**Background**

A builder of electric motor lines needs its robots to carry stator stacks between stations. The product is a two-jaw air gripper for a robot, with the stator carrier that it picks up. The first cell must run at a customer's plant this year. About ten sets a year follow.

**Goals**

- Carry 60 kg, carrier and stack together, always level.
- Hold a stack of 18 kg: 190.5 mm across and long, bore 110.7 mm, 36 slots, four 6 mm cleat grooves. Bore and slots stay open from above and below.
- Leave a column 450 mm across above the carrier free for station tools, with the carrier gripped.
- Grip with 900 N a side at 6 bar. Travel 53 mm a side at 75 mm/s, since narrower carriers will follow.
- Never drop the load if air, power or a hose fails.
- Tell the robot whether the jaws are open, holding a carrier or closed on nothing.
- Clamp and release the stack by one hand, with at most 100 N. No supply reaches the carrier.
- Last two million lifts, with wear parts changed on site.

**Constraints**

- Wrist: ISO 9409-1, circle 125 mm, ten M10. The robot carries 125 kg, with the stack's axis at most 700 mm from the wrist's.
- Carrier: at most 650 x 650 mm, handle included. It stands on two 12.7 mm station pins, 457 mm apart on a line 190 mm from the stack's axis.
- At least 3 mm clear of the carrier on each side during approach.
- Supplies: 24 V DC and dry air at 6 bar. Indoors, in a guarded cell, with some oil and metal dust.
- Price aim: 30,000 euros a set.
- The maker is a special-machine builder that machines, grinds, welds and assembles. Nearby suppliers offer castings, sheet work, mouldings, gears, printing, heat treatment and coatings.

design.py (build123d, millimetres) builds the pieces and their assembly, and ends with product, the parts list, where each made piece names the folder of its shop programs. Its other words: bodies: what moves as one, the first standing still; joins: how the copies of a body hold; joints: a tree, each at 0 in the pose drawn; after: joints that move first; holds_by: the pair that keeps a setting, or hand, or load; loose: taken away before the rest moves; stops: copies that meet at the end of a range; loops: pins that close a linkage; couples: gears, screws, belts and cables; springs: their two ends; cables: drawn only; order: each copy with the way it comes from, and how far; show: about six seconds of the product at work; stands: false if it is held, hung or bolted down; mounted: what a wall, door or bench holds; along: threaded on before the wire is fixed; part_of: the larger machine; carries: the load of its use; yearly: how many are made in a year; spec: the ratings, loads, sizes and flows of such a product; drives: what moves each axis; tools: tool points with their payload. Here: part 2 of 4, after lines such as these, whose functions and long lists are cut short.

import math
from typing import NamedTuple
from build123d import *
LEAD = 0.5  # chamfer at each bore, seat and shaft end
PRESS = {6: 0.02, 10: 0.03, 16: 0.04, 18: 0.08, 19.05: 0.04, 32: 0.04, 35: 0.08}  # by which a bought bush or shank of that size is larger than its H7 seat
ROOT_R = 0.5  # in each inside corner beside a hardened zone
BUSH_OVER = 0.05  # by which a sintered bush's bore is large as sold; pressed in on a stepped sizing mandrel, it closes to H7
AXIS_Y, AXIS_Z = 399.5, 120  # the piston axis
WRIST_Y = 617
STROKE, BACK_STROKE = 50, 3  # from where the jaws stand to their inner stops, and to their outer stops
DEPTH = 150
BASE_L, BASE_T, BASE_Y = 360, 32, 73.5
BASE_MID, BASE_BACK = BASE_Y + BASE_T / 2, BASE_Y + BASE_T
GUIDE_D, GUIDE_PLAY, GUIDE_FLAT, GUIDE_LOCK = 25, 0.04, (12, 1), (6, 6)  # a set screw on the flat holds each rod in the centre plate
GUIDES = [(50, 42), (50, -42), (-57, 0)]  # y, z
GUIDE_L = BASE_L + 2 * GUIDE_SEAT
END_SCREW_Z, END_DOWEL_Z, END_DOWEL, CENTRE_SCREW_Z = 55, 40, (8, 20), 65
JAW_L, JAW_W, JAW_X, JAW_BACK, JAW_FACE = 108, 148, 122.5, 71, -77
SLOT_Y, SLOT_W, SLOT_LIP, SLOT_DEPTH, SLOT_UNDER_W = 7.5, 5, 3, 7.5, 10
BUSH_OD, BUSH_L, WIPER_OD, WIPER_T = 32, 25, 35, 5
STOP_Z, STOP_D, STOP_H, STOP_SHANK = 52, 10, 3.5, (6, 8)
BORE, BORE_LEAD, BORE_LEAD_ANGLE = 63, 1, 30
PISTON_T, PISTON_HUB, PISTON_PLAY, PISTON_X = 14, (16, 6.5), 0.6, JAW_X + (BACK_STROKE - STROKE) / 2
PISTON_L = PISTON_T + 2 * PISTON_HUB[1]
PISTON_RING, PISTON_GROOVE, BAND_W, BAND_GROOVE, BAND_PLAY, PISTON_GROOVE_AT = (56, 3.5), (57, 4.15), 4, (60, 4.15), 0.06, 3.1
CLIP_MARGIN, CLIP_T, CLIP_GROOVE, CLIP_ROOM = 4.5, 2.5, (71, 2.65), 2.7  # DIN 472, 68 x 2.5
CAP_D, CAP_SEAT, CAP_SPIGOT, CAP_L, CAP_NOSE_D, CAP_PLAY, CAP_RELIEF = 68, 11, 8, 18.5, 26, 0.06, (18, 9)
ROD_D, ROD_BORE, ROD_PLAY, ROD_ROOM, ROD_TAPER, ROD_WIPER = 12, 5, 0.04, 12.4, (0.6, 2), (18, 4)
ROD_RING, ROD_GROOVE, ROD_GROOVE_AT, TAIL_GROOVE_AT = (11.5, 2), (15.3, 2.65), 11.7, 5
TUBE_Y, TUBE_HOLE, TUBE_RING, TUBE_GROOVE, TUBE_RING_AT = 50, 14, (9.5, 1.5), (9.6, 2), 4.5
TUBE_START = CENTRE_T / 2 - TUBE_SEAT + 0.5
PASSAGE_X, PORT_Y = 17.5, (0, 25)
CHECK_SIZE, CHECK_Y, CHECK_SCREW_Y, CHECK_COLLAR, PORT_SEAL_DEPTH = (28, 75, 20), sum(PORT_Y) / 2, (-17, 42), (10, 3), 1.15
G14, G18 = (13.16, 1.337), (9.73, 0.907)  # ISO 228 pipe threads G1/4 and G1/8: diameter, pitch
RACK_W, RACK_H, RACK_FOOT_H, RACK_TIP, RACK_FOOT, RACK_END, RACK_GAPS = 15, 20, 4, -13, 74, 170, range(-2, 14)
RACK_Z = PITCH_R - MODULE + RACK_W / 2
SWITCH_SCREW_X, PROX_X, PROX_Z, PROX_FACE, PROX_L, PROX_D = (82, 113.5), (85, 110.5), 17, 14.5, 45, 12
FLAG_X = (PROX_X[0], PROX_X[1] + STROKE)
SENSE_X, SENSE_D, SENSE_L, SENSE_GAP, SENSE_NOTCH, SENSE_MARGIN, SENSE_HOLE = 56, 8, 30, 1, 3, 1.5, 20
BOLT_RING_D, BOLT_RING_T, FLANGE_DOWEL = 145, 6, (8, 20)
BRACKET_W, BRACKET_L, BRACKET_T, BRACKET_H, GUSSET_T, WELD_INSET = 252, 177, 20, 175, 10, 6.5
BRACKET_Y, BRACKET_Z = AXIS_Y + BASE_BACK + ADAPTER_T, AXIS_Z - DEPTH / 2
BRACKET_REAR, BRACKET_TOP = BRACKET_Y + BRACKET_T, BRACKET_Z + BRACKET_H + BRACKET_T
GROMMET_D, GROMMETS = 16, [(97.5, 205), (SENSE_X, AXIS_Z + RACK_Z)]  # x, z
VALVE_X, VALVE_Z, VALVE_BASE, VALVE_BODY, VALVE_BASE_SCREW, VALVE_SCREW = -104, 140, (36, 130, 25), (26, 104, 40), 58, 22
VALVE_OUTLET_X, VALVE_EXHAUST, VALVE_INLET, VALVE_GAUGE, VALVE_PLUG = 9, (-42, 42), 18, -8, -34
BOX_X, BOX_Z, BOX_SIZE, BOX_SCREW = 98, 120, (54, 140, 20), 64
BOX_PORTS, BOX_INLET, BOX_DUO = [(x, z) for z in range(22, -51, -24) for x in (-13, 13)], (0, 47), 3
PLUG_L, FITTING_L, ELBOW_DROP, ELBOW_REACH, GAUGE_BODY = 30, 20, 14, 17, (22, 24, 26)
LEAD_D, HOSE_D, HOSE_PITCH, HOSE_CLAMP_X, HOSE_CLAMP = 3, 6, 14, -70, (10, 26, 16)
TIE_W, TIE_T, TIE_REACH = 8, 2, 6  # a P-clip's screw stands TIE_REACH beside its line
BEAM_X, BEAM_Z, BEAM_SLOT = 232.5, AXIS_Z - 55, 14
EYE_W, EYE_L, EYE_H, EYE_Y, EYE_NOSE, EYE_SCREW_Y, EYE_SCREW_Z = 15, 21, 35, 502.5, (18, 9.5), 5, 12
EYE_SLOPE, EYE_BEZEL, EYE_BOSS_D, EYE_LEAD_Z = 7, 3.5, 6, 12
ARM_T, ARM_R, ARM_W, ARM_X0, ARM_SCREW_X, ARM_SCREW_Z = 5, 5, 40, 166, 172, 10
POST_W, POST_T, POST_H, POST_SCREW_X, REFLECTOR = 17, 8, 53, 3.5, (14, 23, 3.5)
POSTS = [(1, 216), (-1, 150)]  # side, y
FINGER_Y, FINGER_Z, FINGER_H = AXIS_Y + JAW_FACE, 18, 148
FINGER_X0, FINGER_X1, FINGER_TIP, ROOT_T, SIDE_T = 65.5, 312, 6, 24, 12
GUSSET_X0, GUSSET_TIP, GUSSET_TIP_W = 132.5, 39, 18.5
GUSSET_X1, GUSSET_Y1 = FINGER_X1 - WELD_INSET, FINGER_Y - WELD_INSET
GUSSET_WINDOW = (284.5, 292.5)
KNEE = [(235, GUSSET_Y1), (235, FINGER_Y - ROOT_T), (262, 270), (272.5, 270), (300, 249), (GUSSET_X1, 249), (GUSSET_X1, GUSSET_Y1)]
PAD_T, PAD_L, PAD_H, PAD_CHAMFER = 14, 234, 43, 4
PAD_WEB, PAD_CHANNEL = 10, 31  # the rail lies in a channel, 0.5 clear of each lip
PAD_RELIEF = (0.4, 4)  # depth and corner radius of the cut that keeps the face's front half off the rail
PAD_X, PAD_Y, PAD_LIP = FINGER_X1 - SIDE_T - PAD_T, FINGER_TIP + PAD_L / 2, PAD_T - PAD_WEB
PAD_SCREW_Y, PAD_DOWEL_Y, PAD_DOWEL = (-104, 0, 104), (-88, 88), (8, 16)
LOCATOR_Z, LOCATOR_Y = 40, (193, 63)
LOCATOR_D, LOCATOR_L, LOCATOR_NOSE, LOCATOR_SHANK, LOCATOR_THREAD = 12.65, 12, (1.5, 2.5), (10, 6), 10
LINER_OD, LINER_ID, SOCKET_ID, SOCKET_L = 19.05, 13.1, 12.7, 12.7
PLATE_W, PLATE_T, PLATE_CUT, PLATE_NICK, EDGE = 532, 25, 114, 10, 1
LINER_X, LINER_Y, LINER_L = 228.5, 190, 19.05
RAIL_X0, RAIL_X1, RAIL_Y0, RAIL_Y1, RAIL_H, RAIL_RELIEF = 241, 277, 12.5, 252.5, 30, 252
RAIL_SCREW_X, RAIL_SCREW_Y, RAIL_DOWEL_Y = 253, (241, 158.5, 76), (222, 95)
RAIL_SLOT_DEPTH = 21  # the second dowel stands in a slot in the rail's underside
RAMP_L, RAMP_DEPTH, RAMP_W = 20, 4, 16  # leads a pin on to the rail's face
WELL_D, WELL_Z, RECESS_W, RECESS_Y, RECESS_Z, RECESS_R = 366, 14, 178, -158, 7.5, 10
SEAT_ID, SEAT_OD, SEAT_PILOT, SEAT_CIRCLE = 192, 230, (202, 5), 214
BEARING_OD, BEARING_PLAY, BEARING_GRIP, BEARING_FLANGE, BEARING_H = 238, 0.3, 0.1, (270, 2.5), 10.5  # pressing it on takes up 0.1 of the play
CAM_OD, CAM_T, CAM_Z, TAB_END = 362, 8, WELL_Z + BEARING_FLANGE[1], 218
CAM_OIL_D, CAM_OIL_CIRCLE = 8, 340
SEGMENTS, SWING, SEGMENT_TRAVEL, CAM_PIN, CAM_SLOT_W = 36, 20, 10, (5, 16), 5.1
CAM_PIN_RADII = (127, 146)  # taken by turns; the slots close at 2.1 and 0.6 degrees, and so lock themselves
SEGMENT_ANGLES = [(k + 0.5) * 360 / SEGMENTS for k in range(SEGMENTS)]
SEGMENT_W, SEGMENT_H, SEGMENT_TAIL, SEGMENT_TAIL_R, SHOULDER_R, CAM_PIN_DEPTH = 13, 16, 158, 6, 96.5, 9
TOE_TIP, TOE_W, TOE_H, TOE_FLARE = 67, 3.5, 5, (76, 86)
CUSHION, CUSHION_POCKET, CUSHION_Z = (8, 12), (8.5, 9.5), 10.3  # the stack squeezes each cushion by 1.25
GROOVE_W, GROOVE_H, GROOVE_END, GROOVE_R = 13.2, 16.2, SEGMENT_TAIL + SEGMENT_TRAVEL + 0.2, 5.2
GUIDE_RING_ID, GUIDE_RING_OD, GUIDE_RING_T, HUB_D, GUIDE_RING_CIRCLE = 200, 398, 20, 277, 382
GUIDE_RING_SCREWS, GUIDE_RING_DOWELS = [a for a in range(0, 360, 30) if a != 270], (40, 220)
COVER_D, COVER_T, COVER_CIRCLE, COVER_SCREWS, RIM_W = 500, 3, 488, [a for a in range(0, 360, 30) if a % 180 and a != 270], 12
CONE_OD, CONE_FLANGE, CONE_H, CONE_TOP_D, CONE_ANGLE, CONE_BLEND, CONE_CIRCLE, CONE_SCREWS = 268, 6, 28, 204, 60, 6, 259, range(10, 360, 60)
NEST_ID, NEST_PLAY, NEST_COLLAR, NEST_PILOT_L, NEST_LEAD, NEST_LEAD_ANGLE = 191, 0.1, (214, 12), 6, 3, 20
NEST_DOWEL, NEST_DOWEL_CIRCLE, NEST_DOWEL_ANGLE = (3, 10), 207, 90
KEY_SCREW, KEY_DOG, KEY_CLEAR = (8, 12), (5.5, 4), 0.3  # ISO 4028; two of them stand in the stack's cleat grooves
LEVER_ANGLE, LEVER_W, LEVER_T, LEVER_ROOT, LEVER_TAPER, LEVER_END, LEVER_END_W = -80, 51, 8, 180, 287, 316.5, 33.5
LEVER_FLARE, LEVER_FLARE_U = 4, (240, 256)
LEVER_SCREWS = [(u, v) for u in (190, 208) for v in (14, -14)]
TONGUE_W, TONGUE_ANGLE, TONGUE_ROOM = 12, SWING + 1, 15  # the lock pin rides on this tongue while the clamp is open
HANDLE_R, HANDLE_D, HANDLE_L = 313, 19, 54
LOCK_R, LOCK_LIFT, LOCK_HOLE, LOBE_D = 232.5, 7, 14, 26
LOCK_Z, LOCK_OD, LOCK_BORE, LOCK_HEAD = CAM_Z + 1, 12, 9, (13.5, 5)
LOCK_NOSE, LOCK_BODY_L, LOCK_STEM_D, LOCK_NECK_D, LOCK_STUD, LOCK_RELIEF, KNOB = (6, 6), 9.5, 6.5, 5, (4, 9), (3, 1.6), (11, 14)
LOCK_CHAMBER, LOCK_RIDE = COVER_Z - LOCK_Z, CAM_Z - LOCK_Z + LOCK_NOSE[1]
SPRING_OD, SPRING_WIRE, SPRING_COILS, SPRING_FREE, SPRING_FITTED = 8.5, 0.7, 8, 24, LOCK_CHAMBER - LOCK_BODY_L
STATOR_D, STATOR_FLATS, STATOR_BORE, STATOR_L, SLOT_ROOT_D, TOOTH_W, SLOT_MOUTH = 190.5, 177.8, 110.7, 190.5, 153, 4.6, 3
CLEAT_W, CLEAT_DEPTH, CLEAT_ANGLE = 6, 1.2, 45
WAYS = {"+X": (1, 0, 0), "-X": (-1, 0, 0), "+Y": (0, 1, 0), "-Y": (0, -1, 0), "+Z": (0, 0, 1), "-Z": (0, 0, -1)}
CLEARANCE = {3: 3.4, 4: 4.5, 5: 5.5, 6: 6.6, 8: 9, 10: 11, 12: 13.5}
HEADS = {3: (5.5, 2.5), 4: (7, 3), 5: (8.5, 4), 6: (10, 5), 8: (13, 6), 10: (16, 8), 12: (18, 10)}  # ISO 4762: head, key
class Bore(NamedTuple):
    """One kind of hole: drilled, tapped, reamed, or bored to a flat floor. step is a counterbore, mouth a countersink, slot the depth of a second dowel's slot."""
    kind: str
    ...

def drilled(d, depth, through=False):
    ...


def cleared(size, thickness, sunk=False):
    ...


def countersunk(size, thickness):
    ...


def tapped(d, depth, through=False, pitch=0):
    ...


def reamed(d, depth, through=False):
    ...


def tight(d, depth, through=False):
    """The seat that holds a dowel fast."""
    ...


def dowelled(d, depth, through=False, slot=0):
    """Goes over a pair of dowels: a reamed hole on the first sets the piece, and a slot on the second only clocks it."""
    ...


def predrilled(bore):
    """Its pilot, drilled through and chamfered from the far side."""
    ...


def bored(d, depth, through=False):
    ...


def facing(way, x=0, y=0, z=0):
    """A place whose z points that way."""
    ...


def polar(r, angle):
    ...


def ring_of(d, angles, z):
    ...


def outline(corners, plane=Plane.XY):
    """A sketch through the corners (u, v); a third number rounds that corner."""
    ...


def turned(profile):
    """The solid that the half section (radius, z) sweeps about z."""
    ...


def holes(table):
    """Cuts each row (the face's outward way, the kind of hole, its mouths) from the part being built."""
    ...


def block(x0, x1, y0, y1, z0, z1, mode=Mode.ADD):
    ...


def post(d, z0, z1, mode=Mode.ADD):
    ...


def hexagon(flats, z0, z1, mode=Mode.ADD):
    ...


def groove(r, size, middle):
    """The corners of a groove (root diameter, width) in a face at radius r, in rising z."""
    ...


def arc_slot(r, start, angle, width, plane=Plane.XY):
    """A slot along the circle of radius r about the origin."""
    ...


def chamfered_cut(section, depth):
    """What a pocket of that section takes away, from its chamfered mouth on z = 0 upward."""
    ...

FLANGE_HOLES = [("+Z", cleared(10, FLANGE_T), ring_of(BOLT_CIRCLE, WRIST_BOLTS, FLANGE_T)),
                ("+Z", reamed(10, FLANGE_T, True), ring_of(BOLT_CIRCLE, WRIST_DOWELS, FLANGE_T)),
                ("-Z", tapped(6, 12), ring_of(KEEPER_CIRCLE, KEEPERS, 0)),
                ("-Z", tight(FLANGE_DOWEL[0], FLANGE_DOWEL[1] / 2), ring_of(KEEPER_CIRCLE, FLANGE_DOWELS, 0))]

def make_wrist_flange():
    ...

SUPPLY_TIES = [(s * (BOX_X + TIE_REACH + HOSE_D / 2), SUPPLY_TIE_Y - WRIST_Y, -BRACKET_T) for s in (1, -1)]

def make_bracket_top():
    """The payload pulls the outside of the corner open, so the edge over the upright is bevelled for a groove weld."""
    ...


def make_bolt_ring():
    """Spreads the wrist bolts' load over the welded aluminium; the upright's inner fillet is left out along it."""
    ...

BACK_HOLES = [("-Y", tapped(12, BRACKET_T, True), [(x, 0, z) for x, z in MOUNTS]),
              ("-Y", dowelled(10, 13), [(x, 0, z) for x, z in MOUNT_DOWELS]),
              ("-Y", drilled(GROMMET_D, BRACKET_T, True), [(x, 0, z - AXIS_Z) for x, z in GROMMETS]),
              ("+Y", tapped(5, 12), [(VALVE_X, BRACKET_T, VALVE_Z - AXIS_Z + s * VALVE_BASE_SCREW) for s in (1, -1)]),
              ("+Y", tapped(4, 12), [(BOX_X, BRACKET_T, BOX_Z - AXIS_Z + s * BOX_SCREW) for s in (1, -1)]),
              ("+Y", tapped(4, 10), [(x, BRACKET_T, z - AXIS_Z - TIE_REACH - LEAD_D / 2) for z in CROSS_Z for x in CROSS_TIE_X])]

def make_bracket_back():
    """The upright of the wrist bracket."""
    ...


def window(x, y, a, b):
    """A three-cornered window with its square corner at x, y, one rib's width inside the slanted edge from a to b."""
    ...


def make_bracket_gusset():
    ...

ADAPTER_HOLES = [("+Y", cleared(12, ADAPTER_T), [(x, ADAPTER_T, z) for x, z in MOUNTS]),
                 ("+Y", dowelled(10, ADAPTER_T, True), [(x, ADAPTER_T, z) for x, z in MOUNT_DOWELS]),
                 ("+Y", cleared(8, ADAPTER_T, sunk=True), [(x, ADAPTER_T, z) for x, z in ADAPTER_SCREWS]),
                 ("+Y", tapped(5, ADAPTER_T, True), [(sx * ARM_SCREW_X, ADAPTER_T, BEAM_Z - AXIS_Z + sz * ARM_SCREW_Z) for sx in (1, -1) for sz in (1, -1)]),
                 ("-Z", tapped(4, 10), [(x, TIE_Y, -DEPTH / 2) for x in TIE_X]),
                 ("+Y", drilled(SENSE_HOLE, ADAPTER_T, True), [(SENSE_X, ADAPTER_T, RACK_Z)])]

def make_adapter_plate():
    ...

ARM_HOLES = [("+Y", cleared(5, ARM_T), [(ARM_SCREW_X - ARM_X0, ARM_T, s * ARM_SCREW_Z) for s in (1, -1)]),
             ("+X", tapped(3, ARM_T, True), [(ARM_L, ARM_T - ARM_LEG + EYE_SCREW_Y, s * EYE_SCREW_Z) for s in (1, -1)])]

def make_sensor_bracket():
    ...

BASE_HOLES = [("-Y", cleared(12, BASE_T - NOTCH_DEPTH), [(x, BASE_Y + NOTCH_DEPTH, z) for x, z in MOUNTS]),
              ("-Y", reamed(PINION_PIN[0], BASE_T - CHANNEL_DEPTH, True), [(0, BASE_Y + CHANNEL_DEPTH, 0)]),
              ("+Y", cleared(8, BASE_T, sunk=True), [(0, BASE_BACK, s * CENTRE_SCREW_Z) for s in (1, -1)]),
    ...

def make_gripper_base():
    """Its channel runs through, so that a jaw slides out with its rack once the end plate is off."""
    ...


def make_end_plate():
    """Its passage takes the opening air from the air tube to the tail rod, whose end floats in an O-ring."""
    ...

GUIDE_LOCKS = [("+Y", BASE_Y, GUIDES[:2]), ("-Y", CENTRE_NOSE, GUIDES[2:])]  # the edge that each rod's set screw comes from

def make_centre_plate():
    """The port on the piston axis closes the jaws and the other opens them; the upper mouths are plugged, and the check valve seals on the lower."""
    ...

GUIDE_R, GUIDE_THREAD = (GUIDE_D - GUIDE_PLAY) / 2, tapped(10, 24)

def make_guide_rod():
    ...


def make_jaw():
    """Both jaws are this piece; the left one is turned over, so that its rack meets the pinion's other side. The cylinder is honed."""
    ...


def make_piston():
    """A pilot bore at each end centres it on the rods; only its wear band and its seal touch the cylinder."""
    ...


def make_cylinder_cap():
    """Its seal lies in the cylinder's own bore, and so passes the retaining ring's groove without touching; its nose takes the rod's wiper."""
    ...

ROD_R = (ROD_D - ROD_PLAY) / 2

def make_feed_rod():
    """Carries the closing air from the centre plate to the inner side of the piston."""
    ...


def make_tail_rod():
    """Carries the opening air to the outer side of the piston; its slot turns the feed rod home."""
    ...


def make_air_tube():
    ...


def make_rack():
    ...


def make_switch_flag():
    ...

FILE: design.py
GUSSET = [(GUSSET_X0, GUSSET_Y1), (GUSSET_X0, FINGER_Y - ROOT_T), (GUSSET_X1 - GUSSET_TIP_W, GUSSET_TIP), (GUSSET_X1, GUSSET_TIP), (GUSSET_X1, GUSSET_Y1)]


def make_finger_gusset():
    with BuildPart() as part:
        extrude(outline(GUSSET), GUSSET_T / 2, both=True)
        extrude(outline(window(*GUSSET_WINDOW, GUSSET[1], GUSSET[2])), GUSSET_T, both=True, mode=Mode.SUBTRACT)
    return part.part


def make_finger_knee():
    """The lower gusset, cut back to clear the carrier's corner."""
    with BuildPart() as part:
        extrude(outline(KNEE), GUSSET_T / 2, both=True)
    return part.part


PAD_HOLES = [("-X", countersunk(8, PAD_WEB), [(PAD_LIP, y, 0) for y in PAD_SCREW_Y]),
             ("-X", dowelled(PAD_DOWEL[0], PAD_WEB, True), [(PAD_LIP, y, 0) for y in PAD_DOWEL_Y]),
             ("-X", reamed(LOCATOR_SHANK[0], PAD_WEB, True), [(PAD_LIP, y - PAD_Y, 0) for y in LOCATOR_Y]),
             ("+X", countersunk(6, PAD_WEB), [(PAD_T, y - PAD_Y, 0) for y in LOCATOR_Y])]  # for the pins' lock screws


def make_tip_pad():
    """The rear half of its web presses on the rail, nearer the guides; the lower lip reaches under the rail, as a catch behind the pins."""
    relief = [(-PAD_L, -PAD_CHANNEL / 2), (0, -PAD_CHANNEL / 2, PAD_RELIEF[1]), (0, PAD_CHANNEL / 2, PAD_RELIEF[1]), (-PAD_L, PAD_CHANNEL / 2)]
    upper = [(PAD_T, PAD_H / 2), (PAD_CHAMFER, PAD_H / 2), (0, PAD_H / 2 - PAD_CHAMFER), (0, PAD_CHANNEL / 2 + EDGE), (EDGE, PAD_CHANNEL / 2), (PAD_LIP, PAD_CHANNEL / 2)]
    with BuildPart() as part:
        extrude(outline(upper + [(x, -z) for x, z in upper[::-1]], Plane.XZ), PAD_L / 2, both=True)
        extrude(outline(relief, Plane.YZ.offset(PAD_LIP)), PAD_RELIEF[0], dir=(1, 0, 0), mode=Mode.SUBTRACT)
        with Locations(facing("-X", PAD_LIP, LOCATOR_Y[1] - PAD_Y)):  # seats the front pin's shoulder, and faces only its bush's open bore
            post(LOCATOR_D, -PAD_RELIEF[0], 0)
        holes(PAD_HOLES)
    return part.part


# ---------------------------------------------------------------- carrier
def mirrored(corners):
    return corners + [(-x, *rest) for x, *rest in corners[::-1]]


PLATE = mirrored([(PLATE_W / 2 - PLATE_CUT, -PLATE_W / 2), (PLATE_W / 2, PLATE_CUT - PLATE_W / 2), (PLATE_W / 2, PLATE_W / 2 - PLATE_NICK), (PLATE_W / 2 - PLATE_NICK, PLATE_W / 2)])
RECESS = mirrored([(RECESS_W / 2, -PLATE_W / 2 - 2 * RECESS_R), (RECESS_W / 2, RECESS_Y, RECESS_R)])
SEAT_SCREWS = range(0, 360, 60)
POST_SCREWS = [(s * (BEAM_X + POST_SCREW_X), y) for s, y in POSTS]
PLATE_HOLES = [("+Z", tapped(10, PLATE_T, True), [(s * RAIL_SCREW_X, y, PLATE_T) for s in (1, -1) for y in RAIL_SCREW_Y]),
               ("+Z", tight(8, 20), [(s * RAIL_SCREW_X, y, PLATE_T) for s in (1, -1) for y in RAIL_DOWEL_Y]),
               ("+Z", bored(LINER_OD, PLATE_T, True), [(s * LINER_X, LINER_Y, PLATE_T) for s in (1, -1)]),
               ("+Z", tapped(4, 14), ring_of(COVER_CIRCLE, COVER_SCREWS, PLATE_T)),
               ("+Z", tapped(5, 13), ring_of(GUIDE_RING_CIRCLE, GUIDE_RING_SCREWS, PLATE_T)),
               ("+Z", tight(6, 10), ring_of(GUIDE_RING_CIRCLE, GUIDE_RING_DOWELS, PLATE_T)),
               ("+Z", tapped(5, WELL_Z, True), ring_of(SEAT_CIRCLE, SEAT_SCREWS, WELL_Z)),
               ("-Z", countersunk(4, PLATE_T), [(x, y, 0) for x, y in POST_SCREWS])]


def tongue_pocket():
    return arc_slot(LOCK_R, LEVER_ANGLE, TONGUE_ANGLE, TONGUE_ROOM, Plane.XY.offset(RECESS_Z))


def make_carrier_plate():
    with BuildPart() as part:
        extrude(outline(PLATE), PLATE_T, dir=(0, 0, 1))
        chamfer(part.edges().group_by(Axis.Z)[-1], EDGE)
        post(WELL_D, WELL_Z, PLATE_T, Mode.SUBTRACT)
        extrude(outline(RECESS, Plane.XY.offset(RECESS_Z)), PLATE_T, dir=(0, 0, 1), mode=Mode.SUBTRACT)
        extrude(tongue_pocket(), PLATE_T, dir=(0, 0, 1), mode=Mode.SUBTRACT)
        holes([("+Z", bored(SEAT_PILOT[0], WELL_Z, True), [(0, 0, WELL_Z)]), *PLATE_HOLES])
    return part.part


RAIL_DOWEL_SEATS = dowelled(8, RAIL_H, True, RAIL_SLOT_DEPTH)


def rail_holes(side):
    return [("+Z", cleared(10, RAIL_H, sunk=True), [(side * RAIL_SCREW_X, y, RAIL_H) for y in RAIL_SCREW_Y]),
            ("+Z", predrilled(RAIL_DOWEL_SEATS), [(side * RAIL_SCREW_X, y, RAIL_H) for y in RAIL_DOWEL_Y]),
            ("+X" if side > 0 else "-X", bored(LINER_OD, SOCKET_L), [(side * RAIL_X1, y, LOCATOR_Z - PLATE_T) for y in LOCATOR_Y]),
            ("-Z", RAIL_DOWEL_SEATS, [(side * RAIL_SCREW_X, y, 0) for y in RAIL_DOWEL_Y])]


def rail_outline(side):
    with BuildSketch() as sketch:
        with Locations((side * (RAIL_X0 + RAIL_X1) / 2, (RAIL_Y0 + RAIL_Y1) / 2)):
            Rectangle(RAIL_X1 - RAIL_X0, RAIL_Y1 - RAIL_Y0)
        Circle(RAIL_RELIEF, mode=Mode.SUBTRACT)
    return sketch.sketch


RAMP, RAMP_Z = [(RAIL_X1, RAIL_Y1 - RAMP_L), (RAIL_X1 - RAMP_DEPTH, RAIL_Y1)], LOCATOR_Z - PLATE_T - RAMP_W / 2


def make_right_rail():
    with BuildPart() as part:
        extrude(rail_outline(1), RAIL_H)
        chamfer(part.edges().group_by(Axis.Z)[-1], EDGE)
        extrude(outline([*RAMP, (RAIL_X1, RAIL_Y1)], Plane.XY.offset(RAMP_Z)), RAMP_W, dir=(0, 0, 1), mode=Mode.SUBTRACT)
        holes(rail_holes(1))
    return part.part


def make_left_rail():
    with BuildPart() as part:
        add(make_right_rail())
        mirror(about=Plane.YZ, mode=Mode.REPLACE)
    return part.part


SEAT_H, SEAT_PILOT_R = PLATE_T - WELL_Z, SEAT_PILOT[0] / 2 - 0.04
SEAT_R = (SEAT_OD + BEARING_GRIP) / 2
SEAT_PROFILE = [(SEAT_ID / 2, -SEAT_PILOT[1]), (SEAT_PILOT_R - LEAD, -SEAT_PILOT[1]), (SEAT_PILOT_R, LEAD - SEAT_PILOT[1]), (SEAT_PILOT_R, 0), (SEAT_R, 0),
                (SEAT_R, SEAT_H - LEAD), (SEAT_R - LEAD, SEAT_H), (SEAT_ID / 2, SEAT_H)]
SEAT_HOLES = [("+Z", countersunk(5, SEAT_H), ring_of(SEAT_CIRCLE, SEAT_SCREWS, SEAT_H))]


def make_seat_ring():
    """Bears the segments under the stator."""
    with BuildPart() as part:
        revolve(outline(SEAT_PROFILE, Plane.XZ), Axis.Z)
        holes(SEAT_HOLES)
    return part.part


BEARING_R = (BEARING_OD - BEARING_PLAY) / 2
BEARING_PROFILE = [(SEAT_OD / 2 + LEAD, 0), (BEARING_FLANGE[0] / 2, 0), (BEARING_FLANGE[0] / 2, BEARING_FLANGE[1]), (BEARING_R, BEARING_FLANGE[1]),
                   (BEARING_R, BEARING_H - LEAD), (BEARING_R - LEAD, BEARING_H), (SEAT_OD / 2, BEARING_H), (SEAT_OD / 2, LEAD)]


def make_bearing_ring():
    with BuildPart() as part:
        revolve(outline(BEARING_PROFILE, Plane.XZ), Axis.Z)
    return part.part


def cam_pin_r(k):
    return CAM_PIN_RADII[k % len(CAM_PIN_RADII)]


def cam_slot(k):
    """Where the pin of segment k, counted from 0, lies in its slot, closed and open."""
    return Vector(polar(cam_pin_r(k), SEGMENT_ANGLES[k])), Vector(polar(cam_pin_r(k) + SEGMENT_TRAVEL, SEGMENT_ANGLES[k] + SWING))


CAM_OIL_HOLES = ring_of(CAM_OIL_CIRCLE, SEAT_SCREWS, 0)
CAM_HOLES = [("+Z", countersunk(5, CAM_T), [(u, v, CAM_T) for u, v in LEVER_SCREWS])]


def cam_slot_outline(k):
    closed, opened = cam_slot(k)
    with BuildSketch() as sketch:
        SlotCenterPoint((closed + opened) / 2, opened, CAM_SLOT_W)
    return sketch.sketch


def cam_blank(bore):
    with BuildSketch() as sketch:
        Circle(CAM_OD / 2)
        Rectangle(TAB_END, LEVER_W, align=(Align.MIN, Align.CENTER))
        fillet(sketch.vertices().filter_by(lambda v: abs(v.Y) > 1), 5)
        Circle(bore / 2, mode=Mode.SUBTRACT)
        with Locations(*CAM_OIL_HOLES):
            Circle(CAM_OIL_D / 2, mode=Mode.SUBTRACT)
    return sketch.sketch


def make_cam_ring():
    """Its tab points along x; each straight slot draws one segment in or out."""
    slots = [chamfered_cut(cam_slot_outline(k), CAM_T).mirror(Plane.XY.offset(CAM_T / 2)) for k in range(len(CAM_PIN_RADII))]
    with BuildPart() as part:
        extrude(cam_blank(BEARING_OD), CAM_T)
        with PolarLocations(0, SEGMENTS // len(slots)):
            add(slots, mode=Mode.SUBTRACT)
        holes([("-Z", bored(BEARING_OD, CAM_T, True), [(0, 0, 0)]), *CAM_HOLES])
    return part.part


LEVER_HOLES = [("+Z", tapped(5, LEVER_T, True), [(u, v, LEVER_T) for u, v in LEVER_SCREWS]),
               ("+Z", reamed(LOCK_NOSE[0], LEVER_T, True), [(LOCK_R, 0, LEVER_T)])]


def lever_blank():
    edge = [(LEVER_ROOT, -LEVER_W / 2), (LEVER_TAPER, -LEVER_W / 2), (LEVER_END, -LEVER_END_W / 2)]
    flare = [(LEVER_ROOT, -LEVER_W / 2 - LEVER_FLARE), (LEVER_FLARE_U[0], -LEVER_W / 2 - LEVER_FLARE), (LEVER_FLARE_U[1], -LEVER_W / 2)]
    tongue = arc_slot(LOCK_R, 0, TONGUE_ANGLE, TONGUE_W)
    with BuildSketch() as sketch:
        Polygon(*flare, *edge[1:], *[(u, -v) for u, v in edge[::-1]], align=None)
        add(tongue)
        fillet(sketch.vertices().sort_by_distance((LOCK_R, LEVER_W / 2, 0))[:2], LEVER_T / 2)
        with Locations((HANDLE_R, 0)):
            Circle(HANDLE_D / 2 + 0.1, mode=Mode.SUBTRACT)
    return sketch.sketch


def make_lever():
    """The lock pin drops off the tongue into its hole as the clamp closes."""
    with BuildPart() as part:
        extrude(lever_blank(), LEVER_T)
        holes(LEVER_HOLES)
    return part.part


HANDLE_PROFILE = [(0, 0), (HANDLE_D / 2, 0), (HANDLE_D / 2, HANDLE_L - EDGE), (HANDLE_D / 2 - EDGE, HANDLE_L), (0, HANDLE_L)]


def make_lever_pin():
    with BuildPart() as part:
        revolve(outline(HANDLE_PROFILE, Plane.XZ), Axis.Z)
    return part.part


SEGMENT_EDGE = [(TOE_TIP, -TOE_W / 2), (TOE_FLARE[0], -TOE_W / 2, 6), (TOE_FLARE[1], -SEGMENT_W / 2), (SEGMENT_TAIL, -SEGMENT_W / 2, SEGMENT_TAIL_R)]
SEGMENT = SEGMENT_EDGE + [(u, -v, *r) for u, v, *r in SEGMENT_EDGE[::-1]]
SEGMENT_HOLES = [("-Z", tight(CAM_PIN[0], CAM_PIN_DEPTH), [(r, 0, 0) for r in CAM_PIN_RADII])]


def make_segment():
    """Its toe lies under one tooth of the stator, and the pocket in its shoulder takes a cushion."""
    with BuildPart() as part:
        extrude(outline(SEGMENT), SEGMENT_H, dir=(0, 0, 1))
        chamfer(part.edges().group_by(Axis.Z)[-1], LEAD)
        step = [(TOE_TIP, TOE_H), (SHOULDER_R, TOE_H, ROOT_R), (SHOULDER_R, SEGMENT_H), (TOE_TIP, SEGMENT_H)]
        extrude(outline(step, Plane.XZ), SEGMENT_W, both=True, mode=Mode.SUBTRACT)
        chamfer(part.edges().filter_by(Axis.Y).group_by(Axis.X)[0].sort_by(Axis.Z)[-1], EDGE)
        holes([*SEGMENT_HOLES, ("-X", Bore("bored", *CUSHION_POCKET), [(SHOULDER_R, 0, CUSHION_Z)])])
    return part.part


HUB_H = GUIDE_RING_T + COVER_T
GUIDE_RING_PROFILE = [(GUIDE_RING_ID / 2, 0), (GUIDE_RING_OD / 2, 0), (GUIDE_RING_OD / 2, GUIDE_RING_T), (HUB_D / 2, GUIDE_RING_T), (HUB_D / 2, HUB_H),
                      (GUIDE_RING_ID / 2 + LEAD, HUB_H), (GUIDE_RING_ID / 2, HUB_H - LEAD)]
GROOVE = [(TOE_FLARE[1], -GROOVE_W / 2), (GROOVE_END, -GROOVE_W / 2, GROOVE_R), (GROOVE_END, GROOVE_W / 2, GROOVE_R), (TOE_FLARE[1], GROOVE_W / 2)]
GUIDE_RING_HOLES = [("+Z", cleared(5, GUIDE_RING_T, sunk=True), ring_of(GUIDE_RING_CIRCLE, GUIDE_RING_SCREWS, GUIDE_RING_T)),
                    ("-Z", dowelled(6, 11), ring_of(GUIDE_RING_CIRCLE, GUIDE_RING_DOWELS, 0)),
                    ("+Z", tapped(4, 12), ring_of(CONE_CIRCLE, CONE_SCREWS, HUB_H)),
                    ("+Z", tight(NEST_DOWEL[0], NEST_DOWEL[1] / 2), ring_of(NEST_DOWEL_CIRCLE, [NEST_DOWEL_ANGLE], HUB_H))]


def make_guide_ring():
    way = chamfered_cut(outline(GROOVE), GROOVE_H)
    with BuildPart() as part:
        revolve(outline(GUIDE_RING_PROFILE, Plane.XZ), Axis.Z)
        with PolarLocations(0, SEGMENTS, SEGMENT_ANGLES[0]):
            add(way, mode=Mode.SUBTRACT)
        holes(GUIDE_RING_HOLES)
    return part.part


LOCK_AT = polar(LOCK_R, LEVER_ANGLE)
RIM_HOLES = [("+Z", cleared(4, GUIDE_RING_T), ring_of(COVER_CIRCLE, COVER_SCREWS, GUIDE_RING_T)),
             ("+Z", reamed(LOCK_OD, GUIDE_RING_T, True), [(*LOCK_AT, GUIDE_RING_T)])]


def rim_blank():
    with BuildSketch() as sketch:
        Circle(COVER_D / 2)
        Circle(COVER_D / 2 - RIM_W, mode=Mode.SUBTRACT)
        with Locations(LOCK_AT):
            Circle(LOBE_D / 2)
        fillet(sketch.vertices().sort_by_distance((*LOCK_AT, 0))[:2], 6)
    return sketch.sketch


def make_rim_ring():
    """Carries the cover's edge, and the lock in its lobe."""
    with BuildPart() as part:
        extrude(rim_blank(), GUIDE_RING_T)
        holes(RIM_HOLES)
    return part.part


def make_cover():
    with BuildPart() as part:
        with BuildSketch():
            Circle(COVER_D / 2)
            Circle(HUB_D / 2 + 0.3, mode=Mode.SUBTRACT)
            with Locations(*ring_of(COVER_CIRCLE, COVER_SCREWS, 0)):
                Circle(CLEARANCE[4] / 2, mode=Mode.SUBTRACT)
            with Locations(LOCK_AT):
                Circle(LOCK_HOLE / 2, mode=Mode.SUBTRACT)
        extrude(amount=COVER_T)
    return part.part


NEST_R = (GUIDE_RING_ID - NEST_PLAY) / 2
NEST_PROFILE = [(NEST_ID / 2, -NEST_PILOT_L), (NEST_R - LEAD, -NEST_PILOT_L), (NEST_R, LEAD - NEST_PILOT_L), (NEST_R, 0), (NEST_COLLAR[0] / 2, 0), (NEST_COLLAR[0] / 2, NEST_COLLAR[1]),
                (NEST_R, NEST_COLLAR[1]), (NEST_R, CONE_H - LEAD), (NEST_R - LEAD, CONE_H), (NEST_ID / 2 + NEST_LEAD, CONE_H),
                (NEST_ID / 2, CONE_H - NEST_LEAD / math.tan(math.radians(NEST_LEAD_ANGLE)))]
NEST_HOLES = [*[(way, tapped(KEY_SCREW[0], (NEST_COLLAR[0] - NEST_ID) / 2 + 0.5, True), [(WAYS[way][0] * NEST_COLLAR[0] / 2, 0, NEST_COLLAR[1] / 2)]) for way in ("+X", "-X")],
              ("-Z", reamed(NEST_DOWEL[0], NEST_DOWEL[1] / 2 + 1), ring_of(NEST_DOWEL_CIRCLE, [NEST_DOWEL_ANGLE - CLEAT_ANGLE], 0))]


def make_nest_ring():
    """Leads the stator in and keeps it from tipping; its key screws, on x, set the stator's teeth over the toes."""
    with BuildPart() as part:
        revolve(outline(NEST_PROFILE, Plane.XZ), Axis.Z)
        holes(NEST_HOLES)
    return part.part


CONE_FOOT_R = CONE_TOP_D / 2 + (CONE_H - CONE_FLANGE) / math.tan(math.radians(CONE_ANGLE))
CONE_PROFILE = [(NEST_COLLAR[0] / 2 + 0.5, 0), (CONE_OD / 2, 0), (CONE_OD / 2, CONE_FLANGE), (CONE_FOOT_R, CONE_FLANGE, CONE_BLEND), (CONE_TOP_D / 2, CONE_H), (GUIDE_RING_ID / 2, CONE_H),
                (GUIDE_RING_ID / 2, NEST_COLLAR[1] + LEAD), (GUIDE_RING_ID / 2 + LEAD, NEST_COLLAR[1]), (NEST_COLLAR[0] / 2 + 0.5, NEST_COLLAR[1])]
CONE_HOLES = [("+Z", cleared(4, CONE_FLANGE), ring_of(CONE_CIRCLE, CONE_SCREWS, CONE_FLANGE))]


def make_cone_ring():
    with BuildPart() as part:
        revolve(outline(CONE_PROFILE, Plane.XZ), Axis.Z)
        holes(CONE_HOLES)
    return part.part


LOCK_BUSH_R, LOCK_TOP = LOCK_OD / 2 + 0.02, LOCK_CHAMBER + LOCK_HEAD[1]
LOCK_BUSH_PROFILE = [(LOCK_BORE / 2, 0), (LOCK_BUSH_R - LEAD, 0), (LOCK_BUSH_R, LEAD), (LOCK_BUSH_R, LOCK_CHAMBER), (LOCK_HEAD[0] / 2, LOCK_CHAMBER), (LOCK_HEAD[0] / 2, LOCK_TOP),
                     (LOCK_NECK_D / 2, LOCK_TOP), (LOCK_NECK_D / 2, LOCK_CHAMBER), (LOCK_BORE / 2, LOCK_CHAMBER)]


def make_lock_bush():
    with BuildPart() as part:
        revolve(outline(LOCK_BUSH_PROFILE, Plane.XZ), Axis.Z)
    return part.part


NOSE_R, BODY_R, NECK_R, STUD_R = LOCK_NOSE[0] / 2 - 0.2, LOCK_BORE / 2 - 0.04, LOCK_NECK_D / 2 - 0.1, LOCK_STUD[0] / 2
LOCK_PIN_PROFILE = [(0, -LOCK_NOSE[1]), (NOSE_R - LEAD, -LOCK_NOSE[1]), (NOSE_R, LEAD - LOCK_NOSE[1]), (NOSE_R, 0), (BODY_R, 0), (BODY_R, LOCK_BODY_L), (LOCK_STEM_D / 2, LOCK_BODY_L),
                    (LOCK_STEM_D / 2, LOCK_CHAMBER - LOCK_LIFT), (NECK_R, LOCK_CHAMBER - LOCK_LIFT), *groove(NECK_R, LOCK_RELIEF, LOCK_TOP + LOCK_RELIEF[1] / 2)[:3], (STUD_R, LOCK_TOP + LOCK_RELIEF[1]),
                    (STUD_R, LOCK_TOP + LOCK_STUD[1] - LEAD), (STUD_R - LEAD, LOCK_TOP + LOCK_STUD[1]), (0, LOCK_TOP + LOCK_STUD[1])]


def make_lock_pin():
    with BuildPart() as part:
        revolve(outline(LOCK_PIN_PROFILE, Plane.XZ), Axis.Z)
    return part.part


KNOB_PROFILE = [(0, 0), (KNOB[0] / 2, 0), *groove(KNOB[0] / 2, (KNOB[0] - 3, 6), KNOB[1] / 2 - 1), (KNOB[0] / 2, KNOB[1] - EDGE), (KNOB[0] / 2 - EDGE, KNOB[1]), (0, KNOB[1])]
KNOB_THREAD = tapped(LOCK_STUD[0], KNOB[1], True)


def make_lock_knob():
    with BuildPart() as part:
        revolve(outline(KNOB_PROFILE, Plane.XZ), Axis.Z)
        holes([("+Z", KNOB_THREAD, [(0, 0, KNOB[1])])])
    return part.part


def make_lock_spring():
    return make_sleeve(SPRING_OD - 2 * SPRING_WIRE, SPRING_OD, SPRING_FITTED)

POST_HOLES = [("-Z", tapped(4, 12), [(POST_SCREW_X, 0, 0)]), ("+Z", drilled(3.3, 8), [(POST_SCREW_X, 0, POST_H)])]


def make_reflector_post():
    """Its side lies against the rail, which keeps it square to the beam."""
    with BuildPart() as part:
        block(-POST_W / 2, POST_W / 2, -POST_T / 2, POST_T / 2, 0, POST_H)
        holes(POST_HOLES)
    return part.part


# ---------------------------------------------------------------- bought parts
def make_cap_screw(d, length):
    head, key = HEADS[d]
    with BuildPart() as part:
        post(head, 0, d)
        chamfer(part.edges().group_by(Axis.Z)[-1], d / 10)
        post(d, -length, 0)
        hexagon(key, 0.45 * d, d, Mode.SUBTRACT)
    return part.part


def make_countersunk_screw(d, length):
    with BuildPart() as part:
        revolve(outline([(0, 0), (1.12 * d, 0), (d / 2, -0.62 * d), (d / 2, -length), (0, -length)], Plane.XZ), Axis.Z)
        hexagon(0.6 * d, -0.4 * d, 0, Mode.SUBTRACT)
    return part.part


def make_button_screw(d, length):
    with BuildPart() as part:
        post(1.9 * d, 0, 0.55 * d)
        fillet(part.edges().group_by(Axis.Z)[-1], 0.45 * d)
        post(d, -length, 0)
        hexagon(0.6 * d, 0.15 * d, d, Mode.SUBTRACT)
    return part.part


def make_screw_plug(d, length, key):
    with BuildPart() as part:
        post(d, -length, 0)
        hexagon(key, -0.4 * length, 0, Mode.SUBTRACT)
    return part.part


def make_key_screw():
    with BuildPart() as part:
        add(make_screw_plug(KEY_SCREW[0], KEY_SCREW[1] - KEY_DOG[1], 4))
        post(KEY_DOG[0], -KEY_SCREW[1], KEY_DOG[1] - KEY_SCREW[1])
    return part.part


def make_dowel(d, length):
    with BuildPart() as part:
        post(d, 0, length)
        chamfer(part.edges().filter_by(GeomType.CIRCLE), LEAD)
    return part.part


def make_sleeve(bore, d, length):
    with BuildPart() as part:
        post(d, 0, length)
        post(bore, 0, length, Mode.SUBTRACT)
    return part.part


def make_bush(bore, seat, length):
    with BuildPart() as part:
        add(make_sleeve(bore, seat + PRESS[seat], length))
        chamfer(part.edges().filter_by(GeomType.CIRCLE), LEAD)
    return part.part


def make_o_ring(bore, cord):
    with BuildPart() as part:
        Torus((bore + cord) / 2, cord / 2)
    return part.part


def make_wiper(rod_r, seat, t):
    r, lip, case = (seat + PRESS[seat]) / 2, rod_r - 0.1, 0.4 * (seat / 2 - rod_r)
    return turned([(r, 0), (r, t), (r - case, t), (r - case, t - 2), (lip + 1, t), (lip, t), (lip + 0.8, 1.5), (lip + 0.8, 0)])


def make_wear_band():
    with BuildPart() as part:
        add(make_sleeve(BAND_GROOVE[0], BORE - BAND_PLAY, BAND_W))
        block(0, BORE, -1, 1, 0, BAND_W, Mode.SUBTRACT)
    return part.part


def make_retaining_ring():
    with BuildPart() as part:
        with BuildSketch():
            Circle(CLIP_GROOVE[0] / 2)
            with Locations((1, 0)):
                Circle(CAP_D / 2 - 3.3, mode=Mode.SUBTRACT)
            with Locations(*ring_of(CAP_D - 7, (17, -17), 0)):
                Circle(3.5)
                Circle(1.5, mode=Mode.SUBTRACT)
            Rectangle(CAP_D, 13, align=(Align.MIN, Align.CENTER), mode=Mode.SUBTRACT)
        extrude(amount=CLIP_T)
    return part.part


def make_stop_button():
    with BuildPart() as part:
        post(STOP_D, 0, STOP_H)
        post(STOP_SHANK[0] + PRESS[STOP_SHANK[0]], -STOP_SHANK[1], 0)
        chamfer([group[0] for group in part.edges().group_by(Axis.Z)[::4]], LEAD)
    return part.part


def make_locating_pin(diamond):
    r, shank, length = LOCATOR_D / 2, LOCATOR_SHANK[0] + PRESS[LOCATOR_SHANK[0]], LOCATOR_SHANK[1]
    with BuildPart() as part:
        revolve(outline([(0, -length), (shank / 2 - LEAD, -length), (shank / 2, LEAD - length), (shank / 2, 0), (r, 0), (r, LOCATOR_L - LOCATOR_NOSE[1]),
                         (r - LOCATOR_NOSE[0], LOCATOR_L), (0, LOCATOR_L)], Plane.XZ), Axis.Z)
        if diamond:  # its two lands stand above and below, where they carry the load
            with BuildSketch():
                Circle(2 * r)
                Polygon((0.9 * r, 0), (0, 1.5 * r), (-0.9 * r, 0), (0, -1.5 * r), align=None, mode=Mode.SUBTRACT)
            extrude(amount=LOCATOR_L, mode=Mode.SUBTRACT)
        holes([("-Z", tapped(6, LOCATOR_THREAD), [(0, 0, -length)])])
    return part.part


def make_cushion():
    with BuildPart() as part:
        post(CUSHION[0], -CUSHION[1], 0)
    return part.part


def make_slot_nut():
    with BuildPart() as part:
        block(-6, 6, -4.5, 4.5, -4, 0)
        post(3, -4, 0, Mode.SUBTRACT)
    return part.part


def make_proximity_switch():
    with BuildPart() as part:
        post(PROX_D - 1.5, 0, 1)  # the face cap
        post(PROX_D, 1, PROX_L - 3)
        post(PROX_D - 1.5, PROX_L - 3, PROX_L)
        with PolarLocations(PROX_D / 2, 4, 45):  # lamps
            with Locations(facing("+X", 0, 0, PROX_L - 10)):
                post(2, -0.5, 0, Mode.SUBTRACT)
    return part.part


def make_seat_switch():
    with BuildPart() as part:
        post(SENSE_D, 0, SENSE_L - 4)
        post(SENSE_D - 1.5, SENSE_L - 4, SENSE_L)
    return part.part


def make_nut(d, flats, t):
    with BuildPart() as part:
        hexagon(flats, 0, t)
        post(d, 0, t, Mode.SUBTRACT)
    return part.part


def make_laser_sensor():
    """Looks along -y."""
    with BuildPart() as part:
        block(-EYE_W / 2, EYE_W / 2, 0, EYE_L, -EYE_H / 2, EYE_H / 2)
        chamfer(part.edges().filter_by(Axis.X).group_by(Axis.Y)[-1], EYE_SLOPE)
        chamfer(part.edges().filter_by(Axis.X).group_by(Axis.Y)[0], 1.5)
        for z in (EYE_H / 2, -EYE_H / 2):  # the bezel's seam
            with Locations((0, EYE_BEZEL, z)):
                Box(EYE_W, 0.5, 1, mode=Mode.SUBTRACT)
        with Locations(facing("+Y", 0, EYE_L, EYE_LEAD_Z)):
            post(EYE_BOSS_D, -EYE_SLOPE, 0)
        with BuildSketch(Plane.XZ):
            Circle(EYE_NOSE[0] / 2)
            Rectangle(EYE_W, EYE_H, mode=Mode.INTERSECT)
        extrude(amount=EYE_NOSE[1])
        with Locations(facing("-Y", 0, -EYE_NOSE[1])):
            post(12, -1, 0, Mode.SUBTRACT)
        holes([(way, cleared(3, EYE_W)._replace(step=(6, 3)), [(WAYS[way][0] * EYE_W / 2, EYE_SCREW_Y, s * EYE_SCREW_Z) for s in (1, -1)]) for way in ("+X", "-X")])
    return part.part


def make_reflector():
    w, h, t = REFLECTOR
    with BuildPart() as part:
        block(-w / 2, w / 2, 0, t, -h / 2, h / 2)
        with Locations((POST_SCREW_X, t / 2, h / 2)):  # the notch in its rim
            Box(1.5, t, 3, mode=Mode.SUBTRACT)
    return part.part


CHECK_BACK = CHECK_Y + CHECK_SIZE[1] / 2
CHECK_SOCKETS = [(s * HOSE_PITCH / 2, CHECK_BACK + CHECK_COLLAR[1], -CHECK_SIZE[2] / 2) for s in (-1, 1)]
CHECK_HOLES = [("+Z", Bore("bored", 6, 10, step=(TUBE_RING[0] + 2 * TUBE_RING[1], PORT_SEAL_DEPTH)), [(0, y, 0) for y in PORT_Y]),
               ("-Z", cleared(5, CHECK_SIZE[2], sunk=True), [(0, y, -CHECK_SIZE[2]) for y in CHECK_SCREW_Y]),
               ("+Y", Bore("bored", HOSE_D, 14), CHECK_SOCKETS)]


def make_check_valve():
    """Its face on z = 0 seals on the centre plate, so that no hose lies between it and the cylinders."""
    w, length, t = CHECK_SIZE
    with BuildPart() as part:
        block(-w / 2, w / 2, CHECK_BACK - length, CHECK_BACK, -t, 0)
        with Locations(*[facing("+Y", *p) for p in CHECK_SOCKETS]):
            post(CHECK_COLLAR[0], -CHECK_COLLAR[1], 0)
        holes(CHECK_HOLES)
    return part.part


def make_hose_clamp():
    w, length, t = HOSE_CLAMP
    with BuildPart() as part:
        block(-w / 2, w / 2, -length / 2, length / 2, 0, t)
        holes([("+X", drilled(HOSE_D, w, True), [(w / 2, x, -z) for x, _, z in CHECK_SOCKETS]), ("+Z", cleared(4, t), [(0, 0, t)])])
    return part.part


def make_elbow():
    """Its stud points along -z and its mouth along +x."""
    with BuildPart() as part:
        post(G18[0], -6, 0)
        hexagon(13, 0, 5)
        post(12, 5, ELBOW_DROP + 6.5)
        with Locations(facing("+X", 0, 0, ELBOW_DROP)):
            post(10.5, 0, ELBOW_REACH)
            post(HOSE_D, 0, ELBOW_REACH, Mode.SUBTRACT)
        post(6.5, -6, ELBOW_DROP + 3.5, Mode.SUBTRACT)
    return part.part


def make_fitting():
    with BuildPart() as part:
        post(G18[0], -6, 0)
        hexagon(13, 0, 8)
        post(11, 8, FITTING_L)
        post(HOSE_D, -6, FITTING_L, Mode.SUBTRACT)
    return part.part


def make_exhaust_throttle():
    with BuildPart() as part:
        post(G18[0], -6, 0)
        hexagon(13, 0, 5)
        post(11, 5, 16)
        post(4, 16, 22)
    return part.part


def make_pressure_switch():
    """Its socket faces +x."""
    w, t, h = GAUGE_BODY
    with BuildPart() as part:
        post(G18[0], -6, 0)
        block(-w / 2, w / 2, -t / 2, t / 2, 0, h)
        with Locations(facing("+X", w / 2, 0, h / 2)):
            post(12, -9, 0, Mode.SUBTRACT)
    return part.part


def make_plug():
    with BuildPart() as part:
        post(12, -8, 0)
        post(15, 0, 11)
        post(13, 11, PLUG_L - 8)
        post(8, PLUG_L - 8, PLUG_L)
    return part.part


# The valve gear and the box are drawn with their backs on y = 0.
VALVE_BASE_PORTS = [("-Z", (s * VALVE_OUTLET_X, VALVE_BASE[2] / 2, -VALVE_BASE[1] / 2)) for s in (-1, 1)] + [
    ("+X", (VALVE_BASE[0] / 2, VALVE_BASE[2] / 2, z)) for z in (VALVE_INLET, *VALVE_EXHAUST, VALVE_GAUGE)]
VALVE_SCREWS = [(s * 8, s * VALVE_SCREW) for s in (1, -1)]


def make_valve_base():
    w, h, t = VALVE_BASE
    with BuildPart() as part:
        block(-w / 2, w / 2, 0, t, -h / 2, h / 2)
        holes([(way, Bore("bored", G18[0], 8), [p]) for way, p in VALVE_BASE_PORTS])
        holes([("+Y", cleared(5, t), [(0, t, s * VALVE_BASE_SCREW) for s in (1, -1)]), ("+Y", Bore("bored", 4, 7), [(x, t, z) for x, z in VALVE_SCREWS])])
    return part.part


def make_valve():
    w, h, t = VALVE_BODY
    with BuildPart() as part:
        block(-w / 2, w / 2, 0, t, -h / 2, h / 2)
        chamfer(part.edges().filter_by(Axis.X).group_by(Axis.Y)[-1], 6)
        holes([("+Y", cleared(4, t), [(x, t, z) for x, z in VALVE_SCREWS]), ("+Y", Bore("bored", 12, 9), [(0, t, VALVE_PLUG)])])
    return part.part


def make_sensor_box():
    w, h, t = BOX_SIZE
    with BuildPart() as part:
        block(-w / 2, w / 2, 0, t, -h / 2, h / 2)
        fillet(part.edges().filter_by(Axis.Y), 6)
        holes([("+Y", Bore("bored", 12, 9), [(x, t, z) for x, z in (*BOX_PORTS, BOX_INLET)]), ("+Y", cleared(4, t), [(0, t, s * BOX_SCREW) for s in (1, -1)])])
    return part.part


def make_grommet():
    r = GROMMET_D / 2
    return turned([(r - 2.5, -1), (r + 1.5, -1), (r + 1.5, 0), (r, 0), (r, BRACKET_T), (r + 1.5, BRACKET_T), (r + 1.5, BRACKET_T + 1), (r - 2.5, BRACKET_T + 1)])


def make_cable_clip(d):
    """Its screw is on z; the line lies along x, toward -y."""
    reach, r = TIE_REACH + d / 2, d / 2 + 1
    with BuildPart() as part:
        block(-TIE_W / 2, TIE_W / 2, -reach, TIE_W / 2, 0, TIE_T)
        with Locations(facing("+X", 0, -reach, r)):
            post(2 * r, -TIE_W / 2, TIE_W / 2)
            post(d, -TIE_W / 2, TIE_W / 2, Mode.SUBTRACT)
        post(CLEARANCE[4], 0, TIE_T, Mode.SUBTRACT)
    return part.part


def make_stator():
    half = math.radians(180 / SEGMENTS)
    round_r = (SLOT_ROOT_D / 2 * math.sin(half) - TOOTH_W / 2) / (1 + math.sin(half))
    centre, lip = SLOT_ROOT_D / 2 - round_r, STATOR_BORE / 2 + 1.5
    wall = [(STATOR_BORE / 2 - 1, -SLOT_MOUTH / 2), (lip - 0.7, -SLOT_MOUTH / 2), (lip, TOOTH_W / 2 - lip * math.tan(half)), (centre, -round_r)]
    with BuildPart() as part:
        with BuildSketch(mode=Mode.PRIVATE) as slot:
            with BuildLine():
                Polyline(*[(u, -v) for u, v in wall[::-1]], *wall)
                ThreePointArc((centre, -round_r), (SLOT_ROOT_D / 2, 0), (centre, round_r))
            make_face()
        with BuildSketch():
            Circle(STATOR_D / 2)
            Rectangle(STATOR_FLATS, STATOR_FLATS, mode=Mode.INTERSECT)
            Circle(STATOR_BORE / 2, mode=Mode.SUBTRACT)
            with PolarLocations(0, SEGMENTS):
                add(slot.sketch, mode=Mode.SUBTRACT)
            with PolarLocations(STATOR_D / 2, 4, CLEAT_ANGLE):  # grooves for the cleats that hold the stack
                Rectangle(2 * CLEAT_DEPTH, CLEAT_W, mode=Mode.SUBTRACT)
        extrude(amount=STATOR_L)
    return part.part


# ---------------------------------------------------------------- places
GRIPPER = Pos(0, AXIS_Y, AXIS_Z)
OVER = Rot(0, 180, 0)
SIDES = (GRIPPER, GRIPPER * OVER)  # right, left
JAWS = [side * Pos(JAW_X) for side in SIDES]
JAW_ENDS = [jaw * facing(way, WAYS[way][0] * JAW_L / 2) for jaw in JAWS for way in ("-X", "+X")]  # inner end, outer end
GUIDE_MOUTHS = [jaw * facing(way, WAYS[way][0] * JAW_L / 2, y, z) for jaw in JAWS for way in ("-X", "+X") for y, z in GUIDES]
CAPS = [end * Pos(0, 0, -CAP_SEAT - CAP_SPIGOT) for end in JAW_ENDS]
STOPS = [jaw * facing(way, x, 0, s * STOP_Z) for jaw in JAWS for way, x in (("-X", -JAW_L / 2), ("+X", JAW_L / 2 - BACK_STROKE)) for s in (1, -1)]
RODS = [GRIPPER * facing("+X", -GUIDE_L / 2, y, z) * Rot(0, 0, 90 - 90 * WAYS[way][1]) for way, _, rods in GUIDE_LOCKS for y, z in rods]
PISTONS = [side * facing("+X", PISTON_X - PISTON_L / 2) for side in SIDES]
TUBES = [side * facing("+X", TUBE_START, TUBE_Y) for side in SIDES]
END_PLATES = [side * Pos(BASE_L / 2) for side in SIDES]
RACKS = [side * Pos(0, JAW_BACK) for side in SIDES]
FLAGS = [GRIPPER * Pos(x, SLOT_Y, JAW_W / 2) for x in FLAG_X]
SWITCHES, CHECK = GRIPPER * Pos(0, 0, DEPTH / 2), GRIPPER * Pos(0, 0, -DEPTH / 2)
SENSE = GRIPPER * facing("+Y", SENSE_X, JAW_BACK + RACK_H + SENSE_GAP, RACK_Z)
FINGERS = Pos(0, FINGER_Y, FINGER_Z)
PADS = [Pos(0, PAD_Y, LOCATOR_Z) * turn * Pos(PAD_X) for turn in (Pos(), OVER)]
ARMS = [Pos(0, BRACKET_Y, BEAM_Z) * turn * Pos(ARM_X0) for turn in (Pos(), OVER)]
EYES = [Pos(side * BEAM_X, EYE_Y, BEAM_Z) for side in (1, -1)]
WRIST, UPRIGHT = Pos(0, WRIST_Y, BRACKET_TOP), Pos(0, BRACKET_Y, AXIS_Z)
VALVE, BOX = Pos(VALVE_X, BRACKET_REAR, VALVE_Z), Pos(BOX_X, BRACKET_REAR, BOX_Z)
VALVE_PORTS = [VALVE * facing(way, *p) for way, p in VALVE_BASE_PORTS]  # close, open, inlet, two exhausts, pressure switch
SOCKETS = [BOX * facing("+Y", x, BOX_SIZE[2], z) for x, z in BOX_PORTS]
PLUGS = [*SOCKETS[:BOX_DUO], *SOCKETS[BOX_DUO + 1:], VALVE_PORTS[5] * facing("+X", GAUGE_BODY[0] / 2, 0, GAUGE_BODY[2] / 2),
         VALVE * facing("+Y", 0, VALVE_BASE[2] + VALVE_BODY[2], VALVE_PLUG)]
SUPPLY_PLUG = BOX * facing("+Y", BOX_INLET[0], BOX_SIZE[2], BOX_INLET[1])
SUPPLY_CLIPS = [WRIST * facing("-Z", *p) * Rot(0, 0, math.copysign(90, -p[0])) for p in SUPPLY_TIES]
CAM = Rot(0, 0, LEVER_ANGLE) * Pos(0, 0, CAM_Z)
LOCK = Pos(*LOCK_AT, LOCK_Z)
SPOKES = [Rot(0, 0, a) * Pos(0, 0, PLATE_T) for a in SEGMENT_ANGLES]
NEST = Pos(0, 0, PLATE_T + HUB_H) * Rot(0, 0, CLEAT_ANGLE)
KEY_R = STATOR_D / 2 - CLEAT_DEPTH + KEY_CLEAR + KEY_SCREW[1]


def seats(places, row, down=0):
    """Where the screws or pins of one row of holes sit, on each copy of a piece: on the counterbore's floor, if it has one."""
    way, bore, mouths = row
    return [place * facing(way, *p) * Pos(0, 0, -down - (bore.step[1] if bore.step else 0)) for place in places for p in mouths]


if __name__ == "__main__":
    screw = {size: make_cap_screw(*size) for size in ((3, 16), (3, 30), (4, 16), (4, 25), (4, 30), (4, 35), (4, 45), (5, 25), (5, 35), (6, 16), (6, 25), (6, 35),
                                                      (8, 25), (8, 40), (10, 25), (10, 35), (12, 50))}
    dowel = {size: make_dowel(*size) for size in (NEST_DOWEL, CAM_PIN, (6, 20), PAD_DOWEL, END_DOWEL, FLANGE_DOWEL, (8, 40), (10, 30), (10, 40))}
    bracket_gusset, sensor_bracket, end_plate, guide_rod, jaw = make_bracket_gusset(), make_sensor_bracket(), make_end_plate(), make_guide_rod(), make_jaw()
    piston, cap, feed_rod, tail_rod, air_tube, rack, flag = make_piston(), make_cylinder_cap(), make_feed_rod(), make_tail_rod(), make_air_tube(), make_rack(), make_switch_flag()
    gusset, knee, pad, segment, reflector_post = make_finger_gusset(), make_finger_knee(), make_tip_pad(), make_segment(), make_reflector_post()
    bush, wiper, rod_wiper = make_bush(GUIDE_D + BUSH_OVER, BUSH_OD, BUSH_L), make_wiper(GUIDE_R, WIPER_OD, WIPER_T), make_wiper(ROD_R, *ROD_WIPER)
    clip, button, cushion, plug = make_retaining_ring(), make_stop_button(), make_cushion(), make_plug()
    port_plug, passage_plug, tube_seal, rod_seal = make_screw_plug(G14[0], 10, 6), make_screw_plug(6, 6, 3), make_o_ring(*TUBE_RING), make_o_ring(*ROD_RING)
    home, on_plate, on_hub = Pos(), Pos(0, 0, PLATE_T), Pos(0, 0, PLATE_T + HUB_H)
    adapter = GRIPPER * Pos(0, BASE_BACK)
    lead_clips = seats([adapter], ADAPTER_HOLES[4]) + seats([UPRIGHT], BACK_HOLES[5])
    assembly = Compound(children=[
        WRIST * make_wrist_flange(),  # Wrist flange-1
        WRIST * make_bracket_top(),  # Bracket top-1
        UPRIGHT * make_bracket_back(),  # Bracket back-1
        *[facing("+X", x, BRACKET_Y + WELD_INSET, BRACKET_TOP - WELD_INSET) * bracket_gusset for x in (BRACKET_W / 2, -BRACKET_W / 2 - GUSSET_T)],  # Bracket gusset
        *[place * dowel[FLANGE_DOWEL] for place in seats([WRIST], FLANGE_HOLES[3], FLANGE_HOLES[3][1].depth)],  # Flange dowel
        WRIST * Pos(0, 0, -BRACKET_T - BOLT_RING_T) * make_bolt_ring(),  # Bolt ring-1
        *[place * screw[6, 35] for place in seats([WRIST], FLANGE_HOLES[2], -BRACKET_T - BOLT_RING_T)],  # Flange screw
        adapter * make_adapter_plate(),  # Adapter plate-1
        *[place * screw[8, 25] for place in seats([adapter], ADAPTER_HOLES[2])],  # Adapter screw
        *[place * dowel[10, 40] for place in seats([GRIPPER], BASE_HOLES[3], BASE_HOLES[3][1].depth)],  # Mounting dowel
        *[place * screw[12, 50] for place in seats([GRIPPER], BASE_HOLES[0])],  # Mounting screw
        *[place * sensor_bracket for place in ARMS],  # Sensor bracket
        *[place * make_button_screw(5, 16) for place in seats(ARMS, ARM_HOLES[0])],  # Sensor bracket screw
        *[place * make_laser_sensor() for place in EYES],  # Laser sensor
        *[place * screw[3, 16] for place in seats(ARMS, ARM_HOLES[1], 3 - EYE_W)],  # Sensor screw
        GRIPPER * make_gripper_base(),  # Gripper base-1
        GRIPPER * make_centre_plate(),  # Centre plate-1
